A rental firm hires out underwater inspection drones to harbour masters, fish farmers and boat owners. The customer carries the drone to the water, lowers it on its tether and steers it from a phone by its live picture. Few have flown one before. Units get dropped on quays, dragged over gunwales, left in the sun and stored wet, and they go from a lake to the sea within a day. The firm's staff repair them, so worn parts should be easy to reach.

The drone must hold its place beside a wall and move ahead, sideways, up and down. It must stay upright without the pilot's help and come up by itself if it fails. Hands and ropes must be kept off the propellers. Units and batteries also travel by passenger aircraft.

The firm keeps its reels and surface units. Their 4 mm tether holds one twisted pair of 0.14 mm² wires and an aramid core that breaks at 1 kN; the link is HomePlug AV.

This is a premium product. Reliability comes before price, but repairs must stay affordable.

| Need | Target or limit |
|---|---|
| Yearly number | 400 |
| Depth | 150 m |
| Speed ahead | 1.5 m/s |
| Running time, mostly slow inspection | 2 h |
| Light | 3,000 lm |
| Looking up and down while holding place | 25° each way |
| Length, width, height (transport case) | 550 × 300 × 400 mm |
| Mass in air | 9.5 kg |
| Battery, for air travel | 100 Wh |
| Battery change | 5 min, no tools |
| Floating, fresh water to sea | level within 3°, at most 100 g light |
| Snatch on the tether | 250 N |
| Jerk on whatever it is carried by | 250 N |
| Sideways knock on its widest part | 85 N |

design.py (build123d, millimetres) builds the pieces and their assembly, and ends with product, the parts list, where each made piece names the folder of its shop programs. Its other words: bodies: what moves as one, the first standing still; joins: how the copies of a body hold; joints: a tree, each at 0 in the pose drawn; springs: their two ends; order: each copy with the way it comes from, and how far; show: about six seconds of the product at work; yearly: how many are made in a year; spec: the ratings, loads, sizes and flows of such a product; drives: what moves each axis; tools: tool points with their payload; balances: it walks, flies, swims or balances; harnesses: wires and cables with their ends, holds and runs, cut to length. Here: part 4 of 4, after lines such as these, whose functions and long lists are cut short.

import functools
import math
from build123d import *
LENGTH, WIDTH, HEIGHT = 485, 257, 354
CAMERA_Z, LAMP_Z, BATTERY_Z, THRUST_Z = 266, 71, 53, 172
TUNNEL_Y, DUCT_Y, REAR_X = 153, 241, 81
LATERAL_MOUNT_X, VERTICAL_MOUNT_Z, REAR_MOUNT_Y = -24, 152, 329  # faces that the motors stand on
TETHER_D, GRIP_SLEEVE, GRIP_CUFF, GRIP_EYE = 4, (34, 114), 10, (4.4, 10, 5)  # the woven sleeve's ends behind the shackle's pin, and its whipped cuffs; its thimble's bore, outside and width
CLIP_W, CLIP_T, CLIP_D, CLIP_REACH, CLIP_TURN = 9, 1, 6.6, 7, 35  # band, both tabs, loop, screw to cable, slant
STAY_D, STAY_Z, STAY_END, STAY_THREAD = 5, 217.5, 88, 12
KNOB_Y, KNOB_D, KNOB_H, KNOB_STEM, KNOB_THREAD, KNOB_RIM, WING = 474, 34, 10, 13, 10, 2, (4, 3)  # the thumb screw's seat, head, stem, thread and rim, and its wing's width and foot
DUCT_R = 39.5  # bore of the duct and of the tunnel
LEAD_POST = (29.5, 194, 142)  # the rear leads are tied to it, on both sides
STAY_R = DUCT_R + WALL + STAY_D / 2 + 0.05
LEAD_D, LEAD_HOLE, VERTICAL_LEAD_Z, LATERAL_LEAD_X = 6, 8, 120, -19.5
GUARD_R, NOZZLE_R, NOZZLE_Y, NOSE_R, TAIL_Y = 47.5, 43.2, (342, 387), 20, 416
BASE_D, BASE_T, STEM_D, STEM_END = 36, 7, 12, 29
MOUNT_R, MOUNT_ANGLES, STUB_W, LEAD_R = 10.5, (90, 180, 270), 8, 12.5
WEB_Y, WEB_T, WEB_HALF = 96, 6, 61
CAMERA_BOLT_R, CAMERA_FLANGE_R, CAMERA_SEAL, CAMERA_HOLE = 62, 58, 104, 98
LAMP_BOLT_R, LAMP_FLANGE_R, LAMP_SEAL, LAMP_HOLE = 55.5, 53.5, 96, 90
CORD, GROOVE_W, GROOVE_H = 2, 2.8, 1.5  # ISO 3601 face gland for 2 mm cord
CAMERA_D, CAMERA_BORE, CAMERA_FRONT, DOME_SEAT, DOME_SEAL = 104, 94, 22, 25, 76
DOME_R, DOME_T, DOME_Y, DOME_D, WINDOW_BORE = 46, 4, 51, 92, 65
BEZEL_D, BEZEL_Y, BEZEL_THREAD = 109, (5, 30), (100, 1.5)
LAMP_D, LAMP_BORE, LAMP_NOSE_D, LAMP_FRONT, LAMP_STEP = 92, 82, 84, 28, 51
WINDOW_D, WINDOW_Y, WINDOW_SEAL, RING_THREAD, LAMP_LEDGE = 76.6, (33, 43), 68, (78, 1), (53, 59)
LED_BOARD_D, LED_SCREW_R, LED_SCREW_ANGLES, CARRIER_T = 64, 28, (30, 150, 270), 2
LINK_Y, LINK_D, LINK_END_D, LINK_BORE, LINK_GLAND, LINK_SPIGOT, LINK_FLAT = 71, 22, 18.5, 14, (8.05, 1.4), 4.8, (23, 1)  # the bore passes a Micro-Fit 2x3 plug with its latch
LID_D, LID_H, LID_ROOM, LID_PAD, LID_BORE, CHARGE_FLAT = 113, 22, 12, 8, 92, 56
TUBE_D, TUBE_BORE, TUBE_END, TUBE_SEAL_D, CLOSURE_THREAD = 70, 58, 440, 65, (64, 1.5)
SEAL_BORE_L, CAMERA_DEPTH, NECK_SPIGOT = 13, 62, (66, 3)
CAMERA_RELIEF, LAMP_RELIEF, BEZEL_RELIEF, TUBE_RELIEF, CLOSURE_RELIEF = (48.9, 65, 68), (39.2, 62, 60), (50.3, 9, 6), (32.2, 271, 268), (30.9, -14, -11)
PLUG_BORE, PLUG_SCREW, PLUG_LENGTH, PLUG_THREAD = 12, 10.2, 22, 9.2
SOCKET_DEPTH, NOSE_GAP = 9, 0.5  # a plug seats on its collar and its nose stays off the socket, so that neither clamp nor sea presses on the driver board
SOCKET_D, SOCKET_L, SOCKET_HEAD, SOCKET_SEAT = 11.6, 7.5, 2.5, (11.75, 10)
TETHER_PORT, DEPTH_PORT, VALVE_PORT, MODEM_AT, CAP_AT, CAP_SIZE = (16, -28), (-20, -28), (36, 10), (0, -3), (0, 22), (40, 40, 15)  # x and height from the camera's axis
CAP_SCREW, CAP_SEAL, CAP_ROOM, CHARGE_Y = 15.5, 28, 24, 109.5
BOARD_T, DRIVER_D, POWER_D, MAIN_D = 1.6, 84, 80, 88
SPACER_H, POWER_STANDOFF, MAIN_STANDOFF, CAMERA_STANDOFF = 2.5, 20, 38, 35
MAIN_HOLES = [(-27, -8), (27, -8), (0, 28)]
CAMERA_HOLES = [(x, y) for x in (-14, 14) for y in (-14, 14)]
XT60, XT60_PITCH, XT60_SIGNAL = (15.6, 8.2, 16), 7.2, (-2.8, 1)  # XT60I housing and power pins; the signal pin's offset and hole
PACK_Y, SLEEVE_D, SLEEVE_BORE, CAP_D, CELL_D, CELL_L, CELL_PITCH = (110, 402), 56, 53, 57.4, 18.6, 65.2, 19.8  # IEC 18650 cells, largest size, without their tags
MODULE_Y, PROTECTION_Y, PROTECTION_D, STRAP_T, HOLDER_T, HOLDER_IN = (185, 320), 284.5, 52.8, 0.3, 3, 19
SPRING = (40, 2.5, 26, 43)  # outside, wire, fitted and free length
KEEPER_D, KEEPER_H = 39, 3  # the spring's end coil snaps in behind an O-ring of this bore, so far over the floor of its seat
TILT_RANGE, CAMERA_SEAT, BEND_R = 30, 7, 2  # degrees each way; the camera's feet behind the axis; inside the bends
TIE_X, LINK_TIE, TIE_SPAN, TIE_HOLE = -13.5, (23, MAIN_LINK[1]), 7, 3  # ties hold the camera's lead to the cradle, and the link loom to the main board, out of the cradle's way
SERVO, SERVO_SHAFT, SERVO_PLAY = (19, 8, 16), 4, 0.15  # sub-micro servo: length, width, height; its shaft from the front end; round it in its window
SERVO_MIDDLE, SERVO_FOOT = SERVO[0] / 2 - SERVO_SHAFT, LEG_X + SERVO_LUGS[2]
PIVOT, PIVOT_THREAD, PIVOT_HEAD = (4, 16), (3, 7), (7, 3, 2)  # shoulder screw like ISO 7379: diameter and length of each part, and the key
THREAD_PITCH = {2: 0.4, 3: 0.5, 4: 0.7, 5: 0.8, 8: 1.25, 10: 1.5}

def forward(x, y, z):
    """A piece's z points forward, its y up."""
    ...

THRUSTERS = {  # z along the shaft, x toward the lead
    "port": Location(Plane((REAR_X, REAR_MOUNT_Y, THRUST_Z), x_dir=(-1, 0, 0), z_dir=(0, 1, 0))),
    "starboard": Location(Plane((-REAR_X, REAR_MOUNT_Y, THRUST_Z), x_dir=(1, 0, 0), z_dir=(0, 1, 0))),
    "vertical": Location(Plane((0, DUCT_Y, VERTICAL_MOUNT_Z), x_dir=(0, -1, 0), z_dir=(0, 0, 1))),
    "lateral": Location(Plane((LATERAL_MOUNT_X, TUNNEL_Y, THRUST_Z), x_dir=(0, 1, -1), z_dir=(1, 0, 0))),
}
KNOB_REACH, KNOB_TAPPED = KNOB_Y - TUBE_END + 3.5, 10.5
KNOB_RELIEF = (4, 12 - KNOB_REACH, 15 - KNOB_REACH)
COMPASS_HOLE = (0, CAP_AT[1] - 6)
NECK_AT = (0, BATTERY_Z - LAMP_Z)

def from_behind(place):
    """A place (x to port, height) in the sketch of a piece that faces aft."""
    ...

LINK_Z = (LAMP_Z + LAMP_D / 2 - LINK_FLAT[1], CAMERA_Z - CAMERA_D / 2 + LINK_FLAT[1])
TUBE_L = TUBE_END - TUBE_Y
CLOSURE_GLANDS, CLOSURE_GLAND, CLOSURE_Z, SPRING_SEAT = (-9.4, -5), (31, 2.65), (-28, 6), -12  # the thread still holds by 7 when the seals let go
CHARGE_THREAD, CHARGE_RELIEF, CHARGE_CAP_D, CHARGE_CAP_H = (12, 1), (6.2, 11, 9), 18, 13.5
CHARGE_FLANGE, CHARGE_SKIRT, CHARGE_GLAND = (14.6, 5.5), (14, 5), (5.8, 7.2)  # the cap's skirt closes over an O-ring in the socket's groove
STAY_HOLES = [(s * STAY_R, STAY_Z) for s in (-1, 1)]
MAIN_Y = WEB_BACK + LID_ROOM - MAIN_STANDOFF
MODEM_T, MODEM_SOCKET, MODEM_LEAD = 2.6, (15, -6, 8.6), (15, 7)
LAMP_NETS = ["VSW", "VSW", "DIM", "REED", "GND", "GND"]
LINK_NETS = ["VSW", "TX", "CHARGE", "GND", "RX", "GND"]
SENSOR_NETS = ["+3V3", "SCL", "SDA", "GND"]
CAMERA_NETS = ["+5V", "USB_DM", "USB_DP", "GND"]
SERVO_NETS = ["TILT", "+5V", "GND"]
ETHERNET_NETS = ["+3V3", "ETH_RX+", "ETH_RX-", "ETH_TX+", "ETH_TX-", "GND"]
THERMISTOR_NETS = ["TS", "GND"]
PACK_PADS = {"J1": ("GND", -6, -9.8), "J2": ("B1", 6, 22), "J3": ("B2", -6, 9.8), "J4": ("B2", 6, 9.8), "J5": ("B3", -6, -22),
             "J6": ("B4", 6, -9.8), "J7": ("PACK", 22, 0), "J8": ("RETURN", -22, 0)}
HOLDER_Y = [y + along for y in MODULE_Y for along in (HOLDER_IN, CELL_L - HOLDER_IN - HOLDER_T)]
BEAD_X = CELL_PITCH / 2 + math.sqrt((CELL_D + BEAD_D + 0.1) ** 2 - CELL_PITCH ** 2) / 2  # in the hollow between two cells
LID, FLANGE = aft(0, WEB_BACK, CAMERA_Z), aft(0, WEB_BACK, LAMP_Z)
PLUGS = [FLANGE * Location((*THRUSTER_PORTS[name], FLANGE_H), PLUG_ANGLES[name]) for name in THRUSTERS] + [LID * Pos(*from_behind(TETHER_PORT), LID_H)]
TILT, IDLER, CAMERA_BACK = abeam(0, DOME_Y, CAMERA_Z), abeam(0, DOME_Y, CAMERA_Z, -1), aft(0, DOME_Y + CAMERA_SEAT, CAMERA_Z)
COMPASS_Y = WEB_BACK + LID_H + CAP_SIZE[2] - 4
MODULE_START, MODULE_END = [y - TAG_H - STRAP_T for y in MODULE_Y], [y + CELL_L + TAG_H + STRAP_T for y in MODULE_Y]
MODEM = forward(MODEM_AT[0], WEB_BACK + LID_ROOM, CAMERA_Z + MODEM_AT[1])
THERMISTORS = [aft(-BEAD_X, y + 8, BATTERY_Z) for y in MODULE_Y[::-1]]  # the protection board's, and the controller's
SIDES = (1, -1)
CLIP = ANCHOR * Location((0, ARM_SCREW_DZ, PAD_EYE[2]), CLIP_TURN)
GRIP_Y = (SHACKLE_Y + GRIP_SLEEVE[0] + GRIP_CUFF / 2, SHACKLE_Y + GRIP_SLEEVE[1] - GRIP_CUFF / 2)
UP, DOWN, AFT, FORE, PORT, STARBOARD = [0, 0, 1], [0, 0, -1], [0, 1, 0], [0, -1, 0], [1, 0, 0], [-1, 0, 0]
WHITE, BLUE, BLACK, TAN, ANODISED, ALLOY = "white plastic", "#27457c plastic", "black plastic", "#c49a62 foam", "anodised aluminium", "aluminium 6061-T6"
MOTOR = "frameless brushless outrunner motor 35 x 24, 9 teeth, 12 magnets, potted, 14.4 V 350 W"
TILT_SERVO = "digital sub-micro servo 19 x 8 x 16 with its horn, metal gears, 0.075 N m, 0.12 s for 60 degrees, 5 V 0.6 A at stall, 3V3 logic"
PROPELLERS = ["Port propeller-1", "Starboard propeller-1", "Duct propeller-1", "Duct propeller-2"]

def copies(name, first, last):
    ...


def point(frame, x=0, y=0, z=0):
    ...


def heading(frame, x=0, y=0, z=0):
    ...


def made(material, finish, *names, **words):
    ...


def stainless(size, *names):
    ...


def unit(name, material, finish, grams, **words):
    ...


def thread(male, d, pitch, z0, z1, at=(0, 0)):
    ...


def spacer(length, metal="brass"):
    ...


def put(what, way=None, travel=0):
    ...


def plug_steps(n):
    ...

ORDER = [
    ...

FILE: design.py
    put("Web plate-1"), put("@housings", FORE, 15), put("@lid", AFT, 80), put("@battery housing", AFT, 90),
    put(copies("Flange bolt", 1, 11), FORE, 100), put(copies("Flange nut", 1, 11), AFT, 335), put("Flange nut-12", PORT, 75), put("Flange bolt-12", AFT, 360),
    put("Dome seal-1", FORE, 15), put("Dome-1", FORE, 15), put("Bezel-1", FORE, 30),
    put("Lamp spreader-1", FORE, 55), put("Lamp board-1", FORE, 60), put(copies("Board screw", 7, 9), FORE, 60), put("Window seal-1", FORE, 45),
    put("Lamp window-1", FORE, 45), put("Lamp ring-1", FORE, 35),
    put("@thrusters", AFT, 345), put(copies("Tunnel screw", 1, 4), FORE, 115), put("Duct stay-1", AFT, 360), put(copies("Stay nut", 1, 2), FORE, 100),
    *[step for n in (3, 4, 1, 2, 5) for step in plug_steps(n)],
    put("Tether clip-1", AFT, 150), put("Yoke screw-1", AFT, 160),
    put("Ballast-1", AFT, 165), put("Ballast-2", AFT, 165), put(copies("Ballast screw", 1, 2), AFT, 170),
    put("Front float-1", FORE, 95), put("Front cover-1", FORE, 95), put(copies("Cover screw", 1, 4), FORE, 100),
    # The drone lies in its starboard shell while the port float and shell go on.
    put("@starboard side", STARBOARD, 135), put("Port float-1", PORT, 135), put("@port side", PORT, 135),
    put([*copies("Shell screw", 1, 2), "Tail screw-1"], PORT, 140), put("Charge cap-1", STARBOARD, 70),
    put("@pack", AFT, 385), put("@closure", AFT, 90), put("@battery cover", AFT, 210), put("Thumb screw-1", AFT, 55),
]


def end(copy, by, at, out, **words):
    return {"on": copy, "by": by, "at": list(at), "out": out, **words}


def socket(board, ref, **words):
    return {"board": f"{board} board-1", "ref": ref, **words}

def wet_plug(n, mate):
    return end(mate, "push-pull 3", point(PLUGS[n - 1], z=PLUG_LENGTH), AFT, drawn=f"Plug-{n}", amps=25, mm2=1.5, keyed="label", after=f"@plug {n}")


def loom(name, after, a, b, way, size, nets, amps, **words):
    """Wires from pin to pin between two ends."""
    colours = iter(("white", "green", "blue", "orange"))
    wires = [[net, f"a.{n}", f"b.{n}", f"{size} {'black' if net in ('GND', 'RETURN') else 'red' if net[0] in '+VP' else next(colours)}", amps] for n, net in enumerate(nets, 1)]
    return {"name": name, "after": after, "ends": {"a": a, "b": b}, "runs": [{"via": ["a", CUT_LENGTHS[name], *way, "b"], **words}], "wires": wires}


def motor_lead(n, way, **words):
    name, frame = list(THRUSTERS.items())[n - 1]
    root = (point(frame, LEAD_R + 4.4, 0, LATERAL_LEAD_X - LATERAL_MOUNT_X), heading(frame, x=1)) if name == "lateral" else (point(frame, LEAD_R, 0, 0.5), heading(frame, z=-1))
    name = f"{name.title()} lead"
    return {"name": name, "after": f"Stator-{n}",
            "ends": {"motor": end(f"Stator-{n}", "lead", *root), "plug": wet_plug(n, f"Socket insert-{n}")},
            "runs": [["motor", CUT_LENGTHS[name], *way, "plug"]], **words,
            "cables": [{"kind": "3x1.5 flexible PUR cable", "d": LEAD_D, "from": "motor", "to": "plug",
                        "cores": [[f"M{n}{phase}", str(k), str(k), colour, 12] for k, (phase, colour) in enumerate(zip("CAB", ("blue", "green", "white")), 1)]}]}


def pack_wire(ref, far, way=()):
    net, aft_side = PACK_PADS[ref][0], far["at"][1] > PROTECTION_Y
    size, amps = ("AWG26 silicone", 0.1) if net in ("B1", "B3") else ("AWG14 silicone", 25)
    return loom(f"Pack {ref}", "@pack nose", socket("Protection", ref, out=AFT if aft_side else FORE), far, way, size, [net], amps)


def socket_cup(x, y=0):
    return point(FLANGE, x, NECK_AT[1] + y, XT60[2] + 8 - SPACER_H)


def pack_lead(ref, side):
    """Soldered to the socket before that goes into the nose, and glued into a notch of the first holder."""
    far = end("Battery socket-1", "solder", socket_cup(-side * XT60_PITCH / 2), AFT)
    notch = {"by": "glue", "on": "Cell holder-1", "at": [21 * side, HOLDER_Y[0] + HOLDER_T / 2, BATTERY_Z], "along": FORE, "after": "@pack nose"}
    way = [[22 * side, MODULE_END[0], BATTERY_Z], "notch", CUT_LENGTHS["Pack lead tail"], [21 * side, MODULE_START[0], BATTERY_Z]]
    return {**loom(f"Pack {ref}", "Battery socket-1", socket("Protection", ref, out=FORE, after="@pack nose"), far, way, "AWG14 silicone", [PACK_PADS[ref][0]], 25), "holds": {"notch": notch}}


CUT_LENGTHS = {"Port lead": 163, "Starboard lead": 163, "Rear lead tail": 86, "Vertical lead": 115, "Lateral lead": 100, "Tether": 85, "Tether bight": 140, "Tether loop": 88, "Tether tail": 435,
               "Depth": 34, "Compass": 55, "Charge": 50, "Modem": 45, "Ethernet": 40, "Link": 255, "Link tail": 10.3, "Camera": 19, "Camera loop": 52, "Tilt servo": 68, "Tilt servo tail": 19, "Lamp": 70,
               "Pack J1": 33, "Pack J3": 33, "Pack J4": 30, "Pack J6": 30, "Pack J2": 135, "Pack J5": 135, "Pack J7": 82, "Pack J8": 82, "Pack lead tail": 90, "Thermistor": 45, "Pack temperature": 82}
ARM_WAY = [(71.5, 297, 172), (68, 275, 172), (57, 248, 172), (45, 222, 168), (38, 204, 156)]
STRAP_Z = [BATTERY_Z + s * CELL_PITCH / 2 for s in SIDES]
LINE = ["LINE_A", "LINE_B"]
HARNESSES = [
    *[motor_lead(n, [*[[s * x, y, z] for x, y, z in ARM_WAY], "tie", CUT_LENGTHS["Rear lead tail"]],
                 holds={"tie": {"tie": "Tunnel-1", "at": [s * (LEAD_POST[0] + 5.5), *LEAD_POST[1:]], "along": [0, -0.5, -0.87], "after": f"@plug {n}"}}) for n, s in enumerate(SIDES, 1)],
    motor_lead(3, [[0, 227.5, 141], [0, 220, 128], [0, DUCT_Y - DUCT_R, VERTICAL_LEAD_Z]]),
    motor_lead(4, [[LATERAL_LEAD_X, 190, 126], [-17, 168, 104]]),
    # The grip swings with the pull outside the hull and hands it to the shackle. From the grip to the plug the cable is slack, and the clip keeps it off the shells' edge.
    {"name": "Tether", "after": "@plug 5",
     "ends": {"plug": wet_plug(5, "Tether socket-1"), "surface": {"by": "open", "at": [241, 365, 330], "out": [-0.93, 0.33, 0.15]}},
     "holds": {"tie": {"tie": "Duct stay-1", "at": [STAY_R + (STAY_D + TETHER_D) / 2 + 0.1, 215, STAY_Z], "along": AFT},
               "clip": {"by": "Tether clip-1", "at": point(CLIP, CLIP_REACH, 0, CLIP_D / 2), "along": heading(CLIP, y=-1), "after": "Tether clip-1"},
               **{name: {"by": "Tether grip-1", "at": [0, y, THRUST_Z], "along": AFT} for name, y in zip(("throat", "grip"), GRIP_Y)}},
     "runs": [["plug", CUT_LENGTHS["Tether"], "tie", CUT_LENGTHS["Tether bight"], [47, 255, STAY_Z], [34, 284, 224], [17, 301, 226], "clip",
               CUT_LENGTHS["Tether loop"], [-19, 316, 185], [-14, 337, 175], "throat", GRIP_Y[1] - GRIP_Y[0], "grip",
               CUT_LENGTHS["Tether tail"], [6, 468, 175], [36, 486, 194], [64, 460, 216], [74, 412, 232], [86, 378, 276], [112, 384, 330], [165, 390, 346], "surface"]],
     "cables": [{"kind": "2x0.14 yellow twisted-pair tether with an aramid core", "d": TETHER_D, "from": "plug", "to": "surface",
                 "cores": [[net, str(k), str(k), colour, 0.1] for k, (net, colour) in enumerate(zip(LINE, ("white", "blue")), 1)]}]},
    loom("Modem", "Modem-1", end("Modem-1", "JST PH 2", point(MODEM, *MODEM_SOCKET), FORE, row=PORT), end("Tether socket-1", "lead", point(PLUGS[4], z=-SOCKET_DEPTH - SOCKET_L), FORE),
         [[16, 90, 247]], "AWG26", LINE, 0.1, cover="twisted"),
    loom("Ethernet", "Main board-1", socket("Main", "J3"), end("Modem-1", "lead", point(MODEM, *MODEM_LEAD, MODEM_T), FORE), [[22, 97, 274]], "AWG28", ETHERNET_NETS, 0.6, cover="twisted"),
    loom("Depth", "Main board-1", socket("Main", "J4"), end("Depth sensor-1", "lead", point(LID, *from_behind(DEPTH_PORT), LID_PAD), FORE), [[-14, 97, 242]], "AWG28", SENSOR_NETS, 0.05),
    loom("Compass", "Main board-1", socket("Main", "J5"), end("Compass-1", "lead", (0, COMPASS_Y - BOARD_T, CAMERA_Z + COMPASS_HOLE[1] + 0.5), FORE), [[6, 97, 280]], "AWG28", SENSOR_NETS, 0.05),
    loom("Charge", "Main board-1", socket("Main", "J6"), end("Charge socket-1", "lead", (-LID_BORE / 2, CHARGE_Y, CAMERA_Z), PORT), [[-24, 102, 266]], "AWG22 silicone", ["CHARGE", "GND"], 3),
    # The finished and tested loom goes through the tube of the empty housings; each end reaches out behind the web plate, and is plugged there, and the upper one tied, before its board goes in.
    {**loom("Link", "@housings", socket("Power", "J3"), socket("Main", "J1"),
            [[-25, 70, 81], [-33, 68, 86], [-22, 68, 99], *[[0, LINK_Y - 1, z] for z in LINK_Z], [16, 65, 229], [34, 66, 241], "tie", CUT_LENGTHS["Link tail"]], "AWG22 silicone", LINK_NETS, 3, cover="twisted"),
     "holds": {"tie": {"tie": "Main board-1", "at": point(forward(0, MAIN_Y, CAMERA_Z), *LINK_TIE, BOARD_T + 3), "along": STARBOARD}}},
    # The camera's lead is tied to the cradle; the tilt bends only its loop round the starboard spacer.
    {**loom("Camera", "Camera-1", end("Camera-1", "JST GH 4", point(CAMERA_BACK), AFT, row=PORT), socket("Main", "J2", after="@tilt"),
            [[-5, 66, CAMERA_Z], "tie", CUT_LENGTHS["Camera loop"], [-33, 63, 265], [-41, 68, 255]], "AWG28 flex", CAMERA_NETS, 0.3, cover="twisted"),
     "holds": {"tie": {"tie": "Camera cradle-1", "at": point(CAMERA_BACK, -TIE_X, 0, CARRIER_T + 1.3), "along": STARBOARD}}},
    {**loom("Tilt servo", "@tilt", end("Tilt servo-1", "lead", point(TILT, -SERVO_SHAFT, 0, SERVO_FOOT - 3), FORE), socket("Main", "J8"),
            [[41, 43, 273], [34, 44, 286], [14, 45, 297], "tie", CUT_LENGTHS["Tilt servo tail"]], "AWG28", SERVO_NETS, 0.6, cover="twisted"),
     "holds": {"tie": {"tie": "Camera standoff-3", "at": [0, DOME_Y + 2, CAMERA_Z + MAIN_HOLES[2][1] + 3.5], "along": AFT}}},
    loom("Lamp", "Flange bolt-12", socket("Power", "J2"), socket("Lamp", "J1"), [[8, 64.5, 55], [23, 63, 66], [9, 62, 77]], "AWG26 silicone", LAMP_NETS, 1),
    pack_wire("J1", end("Pair strap-2", "solder", (6, MODULE_END[0], STRAP_Z[1]), AFT)),
    pack_wire("J3", end("Pair strap-1", "solder", (6, MODULE_END[0], STRAP_Z[0]), AFT)),
    pack_wire("J4", end("Pair strap-3", "solder", (-6, MODULE_START[1], STRAP_Z[0]), FORE)),
    pack_wire("J6", end("Pair strap-4", "solder", (-6, MODULE_START[1], STRAP_Z[1]), FORE)),
    pack_wire("J2", end("Bridge strap-1", "solder", (0, MODULE_START[0], STRAP_Z[0]), FORE), [[-6, y, BATTERY_Z + 23.5] for y in (MODULE_END[0], MODULE_START[0] - 3)]),
    pack_wire("J5", end("Bridge strap-2", "solder", (0, MODULE_END[1], STRAP_Z[1]), AFT), [[6, y, BATTERY_Z - 23.5] for y in (MODULE_Y[1], MODULE_END[1] + 3)]),
    pack_lead("J7", -1), pack_lead("J8", 1),
    loom("Thermistor", "@pack nose", socket("Protection", "J9", out=AFT), end("Thermistor-1", "lead", point(THERMISTORS[0]), FORE), [], "AWG30", THERMISTOR_NETS, 0.01),
    loom("Pack temperature", "Battery socket-1", end("Battery socket-1", "solder", socket_cup(0, XT60_SIGNAL[0]), AFT, pins={"1": socket_cup(0, XT60_SIGNAL[0]), "2": socket_cup(-XT60_PITCH / 2, XT60_SIGNAL[0])}),
         end("Thermistor-2", "lead", point(THERMISTORS[1]), FORE, after="@pack nose"), [[-4, 150, BATTERY_Z - 8], [-BEAD_X - 3, MODULE_START[0], BATTERY_Z - 1]], "AWG28", ["PACK_T", "RETURN"], 0.01),
]

product = {
    "name": "Blueye Pioneer underwater drone",
    "yearly": 400,
    "pieces": {
        **made("ASA", WHITE, "Port shell", "Starboard shell", "Front cover", "Battery cover"),
        **made("PA6-GF30", WHITE, "Arm half", "Guard", "Rear cage"),
        **made("rubber CR", "#27457c rubber", "Port bumper", "Starboard bumper", "Cover bumper"),
        **made("ABS", BLUE, "Front duct", "Rear duct", "Duct grille", "Motor spider"),
        **made("ABS", BLACK, "Tunnel", "Pack nose", "Pack tail", "Pack sleeve", "Cell holder", "Pack rail"),
        **made("PA6-GF30", BLACK, "Port propeller", "Starboard propeller", "Duct propeller"),
        **made("foam", TAN, "Port float", "Starboard float", "Front float"),
        # The anodising is sealed and covers the threads too; wetted stainless screws go into aluminium with PTFE jointing compound, those of the motors with thread locker.
        **made(ALLOY, ANODISED, "Web plate", "Link tube", "Camera lid", "Battery flange", "Motor base", "Rotor bell"),
        **made(ALLOY, ANODISED, "Camera housing", threads=[thread(True, *BEZEL_THREAD, WEB_Y - CAMERA_FRONT - 1, CAMERA_RELIEF[2])]),
        **made(ALLOY, ANODISED, "Lamp housing", threads=[thread(False, *RING_THREAD, WEB_Y - LAMP_FRONT, LAMP_RELIEF[1])]),
        **made(ALLOY, "black anodised aluminium", "Lamp ring", threads=[thread(True, *RING_THREAD, 5, 0)]),
        **made(ALLOY, ANODISED, "Battery tube", threads=[thread(False, *CLOSURE_THREAD, TUBE_L - SEAL_BORE_L, TUBE_RELIEF[1])]),
        **made(ALLOY, ANODISED, "Battery closure", threads=[thread(True, *CLOSURE_THREAD, CLOSURE_RELIEF[1], CLOSURE_Z[0]), thread(False, KNOB_THREAD, THREAD_PITCH[KNOB_THREAD], CLOSURE_Z[1], CLOSURE_Z[1] - KNOB_TAPPED)]),
        **made("aluminium 5052-H32", "black anodised aluminium", "Camera bracket", "Camera cradle"),
        **made("aluminium 5052-H32", ANODISED, "Lamp spreader"),  # the coat insulates it from the lamp board; the heat paste is not drawn
        **made("acetal (POM)", BLACK, "Bezel", threads=[thread(False, *BEZEL_THREAD, 0, 6)]),
        **made("acetal (POM)", "grey plastic", "Charge cap", threads=[thread(False, *CHARGE_THREAD, CHARGE_SKIRT[1], CHARGE_RELIEF[2])]),
        **made("acetal (POM)", WHITE, "Thumb screw", threads=[thread(True, KNOB_THREAD, THREAD_PITCH[KNOB_THREAD], KNOB_RELIEF[1], -KNOB_REACH)]),  # can neither corrode nor strip the closure's thread
        **made("PVC", BLACK, "Plug", "Plug clamp"),
        **made("stainless steel 316", "stainless steel", "Shaft", "Collar", "Ballast"),
        **made("stainless steel 316", "stainless steel", "Duct stay", threads=[
            {"male": True, "d": STAY_D, "pitch": THREAD_PITCH[STAY_D], "from": [x, STAY_END - DUCT_Y, 0], "to": [x, STAY_END + STAY_THREAD - DUCT_Y, 0]} for x, _ in STAY_HOLES]),
        **made("stainless steel 304", "stainless steel", "Battery spring"),
        **made("steel DC01", "nickel", "Pair strap", "Bridge strap"),
        **made("PC", "clear", "Dome", "Lamp window", "Compass cap"),
        **made("FR4", "green", "Driver board", "Power board", "Main board", "Protection board"), **made("FR4", "white", "Lamp board"),
        "Stator": unit(MOTOR, "copper", "dark grey plastic", 68),  # iron and copper in epoxy
        "Magnet ring": unit(MOTOR, "steel", "blackened steel", 54),
        "Bush": unit("flanged plain bearing 5 x 7 x 6, ISO 3547, polymer, for running in water", "acetal (POM)", "grey plastic", 0.3),
        "Pin insert": unit("keyed connector insert, three pins of 2 mm with solder cups, 25 A", "PBT-GF30", "gold", 1.5),
        "Socket insert": unit("keyed connector insert for a board, three sockets of 2 mm, 25 A", "PBT-GF30", BLACK, 2),
        "Tether socket": unit("keyed connector insert with leads, three sockets of 2 mm", "PBT-GF30", BLACK, 2),
        "Potting": unit("two-part epoxy potting resin for cable penetrators", "resin", BLACK, 1),
        "Modem": unit("HomePlug AV modem module for a two-wire line, Ethernet lead, on an insulating pad, 3.3 V 2 W", "FR4", "green", 12),
        "Thermistor": unit("NTC thermistor 10k, B 3435, epoxy bead with leads", "resin", BLACK, 0.2),
        "Relief valve": unit("pressure relief valve and vacuum port, M10 with its seal, opens at 0.5 bar, tight against 30 bar outside", ALLOY, ANODISED, 10,
                             threads=[thread(True, 10, 1.5, 0, LID_ROOM - LID_H)]),
        "Tether grip": unit("woven wire cable grip for 4 mm, offset eye with a thimble, 1 kN", "stainless steel 316", "stainless steel", 8),
        "Pad eye": unit("oblong pad eye 64 x 16, loop of 5 mm, two holes 52 apart", "stainless steel 316", "stainless steel", 27),
        "Tether clip": unit("rubber-lined P-clip for a 4 mm cable, band 9 wide", "stainless steel 316", "stainless steel", 1.5),
        "Camera": unit("board camera 32 x 32, 1080p H.264, wide-angle lens, USB 5 V 1.2 W", "ABS", BLACK, 32, threads=[thread(False, 2, 0.4, 0, 4.6, at) for at in CAMERA_HOLES]),
        "Tilt servo": unit(TILT_SERVO, "PA6-GF30", BLACK, 5), "Servo horn": unit(TILT_SERVO, "PA6-GF30", BLACK, 1),
        "Pivot bush": unit("flanged plain bearing 4 x 5.5 x 4, ISO 3547, polymer, runs dry", "acetal (POM)", "grey plastic", 0.1),
        "Pivot screw": unit("shoulder screw 4 x 16, M3, hexagon socket", "stainless steel 316", "stainless steel", 2.8, threads=[thread(True, 3, THREAD_PITCH[3], 0, -PIVOT_THREAD[1])]),
        "Compass": unit("three-axis magnetometer module, I2C 3.3 V", "FR4", "green", 1),
        "Depth sensor": unit("pressure and temperature sensor 30 bar, M10 with its seal, I2C 3.3 V", "stainless steel 316", "stainless steel", 18, threads=[thread(True, 10, 1.5, 0, LID_PAD - LID_H)]),
        "Charge socket": unit("potted bulkhead socket M12 with its flange seal, two poles, 30 V 6 A, 30 bar", "stainless steel 316", "stainless steel", 16,
                              threads=[thread(True, 8, 1.25, 0, -10), thread(True, *CHARGE_THREAD, CHARGE_FLANGE[1] + CHARGE_SKIRT[1], CHARGE_FLANGE[1] + CHARGE_RELIEF[1])]),
        "Thermal pad": unit("thermal gap pad 2 mm, 3 W/mK", "silicone", "grey rubber", 4),
        "Stack header": unit("board stacking connector 2x8, 2.54 pitch, 20 high", "PBT-GF30", BLACK, 4),
        "Battery plug": unit("XT60I plug for a board, two poles of 30 A and a signal pin", "PA6", "yellow plastic", 3.5),
        "Battery socket": unit("XT60I socket, two poles of 30 A and a signal pin", "PA6", "yellow plastic", 3.5),
        "Shackle": unit("D shackle 4 mm, 8 x 16 inside, for an M4 pin", "stainless steel 316", "stainless steel", 7),
        "Power standoff": spacer(POWER_STANDOFF), "Main standoff": spacer(MAIN_STANDOFF), "Camera standoff": spacer(CAMERA_STANDOFF, ALLOY),
        "Cell": unit("lithium-ion cell 18650 with welded solder tags, 3.6 V 3 Ah 15 A", "steel", "#2f8f5b plastic", 48),
        "Spring keeper": {"bought": f"ORING {KEEPER_D}x{CORD}", "material": "rubber NBR"},
        "Insert": {"bought": "INSERT M4x8"}, "Yoke insert": {"bought": "INSERT M3x6"},
        **{f"{name} seal": {"bought": f"ORING {size}", "material": "rubber NBR"} for name, size in (
            ("Camera", f"{CAMERA_SEAL}x2"), ("Lamp", f"{LAMP_SEAL}x2"), ("Dome", f"{DOME_SEAL}x2"), ("Window", f"{WINDOW_SEAL}x2"), ("Compass", f"{CAP_SEAL}x2"),
            ("Closure", "61.5x2"), ("Plug", "9.5x1.5"), ("Link", "16x1.5"), ("Charge", "11.5x1.5"))},
        **stainless("ISO4762 M4x30", "Shell screw"), **stainless("ISO4762 M4x25", "Flange bolt"), **stainless("ISO4762 M4x20", "Tail screw"),
        **stainless("ISO4762 M4x12", "Plug screw"), **stainless("ISO4762 M4x25", "Shackle screw"), **stainless("ISO4762 M3x20", "Compass screw"),
        **stainless("ISO4762 M3x10", "Motor screw"), **stainless("ISO4762 M3x8", "Hub screw"), **stainless("ISO4026 M3x4", "Set screw"),  # set with thread locker
        **stainless("ISO4762 M3x16", "Yoke screw"), **stainless("ISO7040 M5", "Stay nut"),  # the nuts are run up until the stay lies on the duct
        **stainless("ISO4762 M3x8", "Cover screw"),
        **stainless("ISO7045 M3x8", "Board screw"), **stainless("ISO7045 M2x6", "Camera screw"), **stainless("ISO10511 M4", "Flange nut", "Hub nut", "Shackle nut"),
        **stainless("ISO4762 M4x16", "Ballast screw"), **stainless("TAPPING 2.9x16", "Tunnel screw", "Arm screw"), **stainless("TAPPING 2.9x13", "Tie screw", "Duct screw"),
        **stainless("TAPPING 2.2x9.5", "Cage screw"), **stainless("ISO10511 M3", "Pivot nut"),
        **stainless("ISO7045 M2x4", "Servo screw", "Horn screw"),  # set with thread locker
    },
    "bodies": {"hull": ["Web plate-1"], **{f"{name} rotor": [
        PROPELLERS[n - 1], *[f"{piece}-{n}" for piece in ("Rotor bell", "Magnet ring", "Shaft", "Collar", "Set screw", "Hub nut")], *copies("Hub screw", 2 * n - 1, 2 * n)]
        for n, name in enumerate(THRUSTERS, 1)},
        "camera": ["Camera cradle-1", "Camera-1", "Servo horn-1", "Pivot screw-1", "Pivot nut-1", "Horn screw-1", *copies("Camera screw", 1, 4)]},
    "joins": [
        ["Battery tube-1", "Battery flange-1", "weld"],  # TIG, all round
        ["Thermal pad-1", "Battery flange-1", "glue"], ["Compass-1", "Compass cap-1", "glue"],
        ["Battery plug-1", "Driver board-1", "solder"], ["Stack header-1", "Driver board-1", "solder"],
        ["Tether socket-1", "Camera lid-1", "glue"], ["Modem-1", "Camera lid-1", "glue"], ["Pivot bush-1", "Camera bracket-1", "press"],
        *[[f"{piece}-{n}", f"Plug-{n}", "glue"] for piece in ("Pin insert", "Potting") for n in range(1, 6)],
        *[join for n in range(1, 5) for join in (
            [f"Bush-{2 * n - 1}", f"Motor base-{n}", "press"], [f"Bush-{2 * n}", f"Motor base-{n}", "press"], [f"Stator-{n}", f"Motor base-{n}", "glue"],
            [f"Shaft-{n}", f"Rotor bell-{n}", "glue"], [f"Magnet ring-{n}", f"Rotor bell-{n}", "glue"],
            [f"Socket insert-{n}", "Driver board-1", "solder"])],
        *[join for n in range(8) for join in (
            [f"Cell-{n + 1}", f"Cell holder-{n // 4 * 2 + 1}", "glue"], [f"Cell-{n + 1}", f"Cell holder-{n // 4 * 2 + 2}", "glue"],
            [f"Pair strap-{n // 2 + 1}", f"Cell-{n + 1}", "solder"], [f"Bridge strap-{n // 4 + 1}", f"Cell-{n + 1}", "solder"])],  # to the tags; two cells lie in parallel on each pair strap
        *[[piece, "Pack sleeve-1", "glue"] for piece in ("Pack nose-1", "Pack tail-1")], ["Battery socket-1", "Pack nose-1", "glue"], ["Thermistor-1", "Cell-6", "glue"], ["Thermistor-2", "Cell-2", "glue"],
        *[[piece, rail, "glue"] for piece in ("Pack nose-1", *copies("Cell holder", 1, 4)) for rail in copies("Pack rail", 1, 2)],  # cemented in the open, before the sleeve goes on
        *[[half, "Front duct-1", "snap"] for half in copies("Arm half", 1, 2)],
        ["Shackle-1", "Pad eye-1", "linked"], ["Tether grip-1", "Shackle screw-1", "linked"],
        *[[f"Insert-{n}", "Starboard shell-1", "press"] for n in (1, 2, 3)],  # the knurled inserts are melted in
        *[[insert, "Rear duct-1", "press"] for insert in copies("Insert", 4, 5) + copies("Yoke insert", 1, 2)],  # melted in too
        ["Port bumper-1", "Port shell-1", "glue"], ["Starboard bumper-1", "Starboard shell-1", "glue"], ["Cover bumper-1", "Battery cover-1", "glue"],
    ],
    "springs": [{"copy": "Battery spring-1", "from": ["hull", [0, PACK_Y[1], BATTERY_Z]], "to": ["hull", [0, PACK_Y[1] + SPRING[2], BATTERY_Z]]}],
    "joints": [*[{"name": f"{name} thruster", "type": "hinge", "on": "hull", "moves": f"{name} rotor", "at": point(frame, z=STEM_END / 2), "axis": heading(frame, z=1)}
                 for name, frame in THRUSTERS.items()],
               {"name": "camera tilt", "type": "hinge", "on": "hull", "moves": "camera", "at": point(TILT), "axis": STARBOARD, "range": [-TILT_RANGE, TILT_RANGE]}],  # plus looks up
    # The speed is that without load. In water a rear propeller takes the rated torque at about 3200 rpm and gives some 27 N at 1.5 m/s.
    "drives": [*[{"joint": f"{name} thruster", "by": [f"Stator-{n}", f"Magnet ring-{n}"], "rated": 0.3, "peak": 0.6, "speed": 32400, "brake": False} for n, name in enumerate(THRUSTERS, 1)],
               {"joint": "camera tilt", "by": ["Tilt servo-1", "Servo horn-1"], "rated": 0.02, "peak": 0.075, "speed": 500, "brake": False}],
    "tools": [{"on": "Dome-1", "at": [0, DOME_Y - DOME_R, CAMERA_Z], "payload_kg": 0}],
    "balances": True,  # swims level: 8.42 kg on 8.25 litres, with both plates in the sea and none in fresh water; buoyancy acts some 38 above the weight
    # Pack, 4S2P, 14.4 V, 25 A through its protection board and XT60: VBAT on the driver board. The board opens at 30 A, or at 65 C on the cells (Thermistor),
    #   and closes again by itself; the 30 A fuses only back it up. The returning voltage restarts the drone (Q3 on the power board), with no magnet.
    #   The controller reads the cells' temperature (Pack temperature, the XT60I's signal pin, stack header), warns at 50 C and eases the thrusters from 55 C.
    # VMOT 14.4 V, 25 A: VBAT through the drives' switch, which follows VSW; four bridges and their controllers, one motor lead each, 12 A without end.
    #   By the bridges' shunts each is limited to 24 A and their sum to what the pack has left. No brakes, encoders or fans.
    # VSW 14.4 V, 4 A fuse: switched on the power board by the reed switch at the lamp (Lamp); works the drives' switch (stack header), feeds the lamp (Lamp, 2 A)
    #   and the main board (Link, 1 A). The reed switch, a lost link or low voltage stop the drives; there is no stop button.
    # +5V, 2 A, from the main board: camera (Camera, 0.25 A) and its servo (Tilt servo, 0.6 A at stall; its pulse comes from the computer's PWM 0).
    # +3V3, 2 A: computer, modem (Ethernet; its line goes by Modem and Tether), depth sensor (Depth) and compass (Compass).
    # CHARGE 16.8 V, 3 A, 5 A fuse: from the socket (Charge) through the Link and a diode to VBAT.
    "harnesses": HARNESSES,
    "order": ORDER,
    "show": [{"light": True, "seconds": 0.6},
             {"move": {"vertical thruster": -1440, "camera tilt": -TILT_RANGE}, "seconds": 1.3},
             {"move": {"port thruster": 1800, "starboard thruster": -1800, "vertical thruster": -1800, "camera tilt": 0}, "seconds": 1.6, "steady": True},
             {"move": {"port thruster": 2880, "starboard thruster": -720, "vertical thruster": -2160, "camera tilt": TILT_RANGE}, "seconds": 1.1},
             {"move": {"lateral thruster": 1800, "vertical thruster": -2520, "camera tilt": 0}, "seconds": 1.4}],
    "spec": {"grams": 8600, "size": [LENGTH, WIDTH, HEIGHT], "volts": 14.4, "run_hours": 2,
             "loads": [{"on": "Shackle-1", "newtons": 88, "way": UP},  # lowered by its tether
                       {"on": "Tether grip-1", "newtons": 250, "way": AFT},  # a snatch on the tether
                       {"on": "Port shell-1", "newtons": 125, "way": UP, "at": [6, DUCT_Y, HEIGHT - 10]},  # half of a jerk on the handle
                       {"on": "Motor base-1", "newtons": 75, "way": FORE},  # peak thrust
                       {"on": "Guard-1", "newtons": 85, "way": STARBOARD, "at": [WIDTH / 2, sum(NOZZLE_Y) / 2, THRUST_Z]}]},  # a knock of its own weight
}
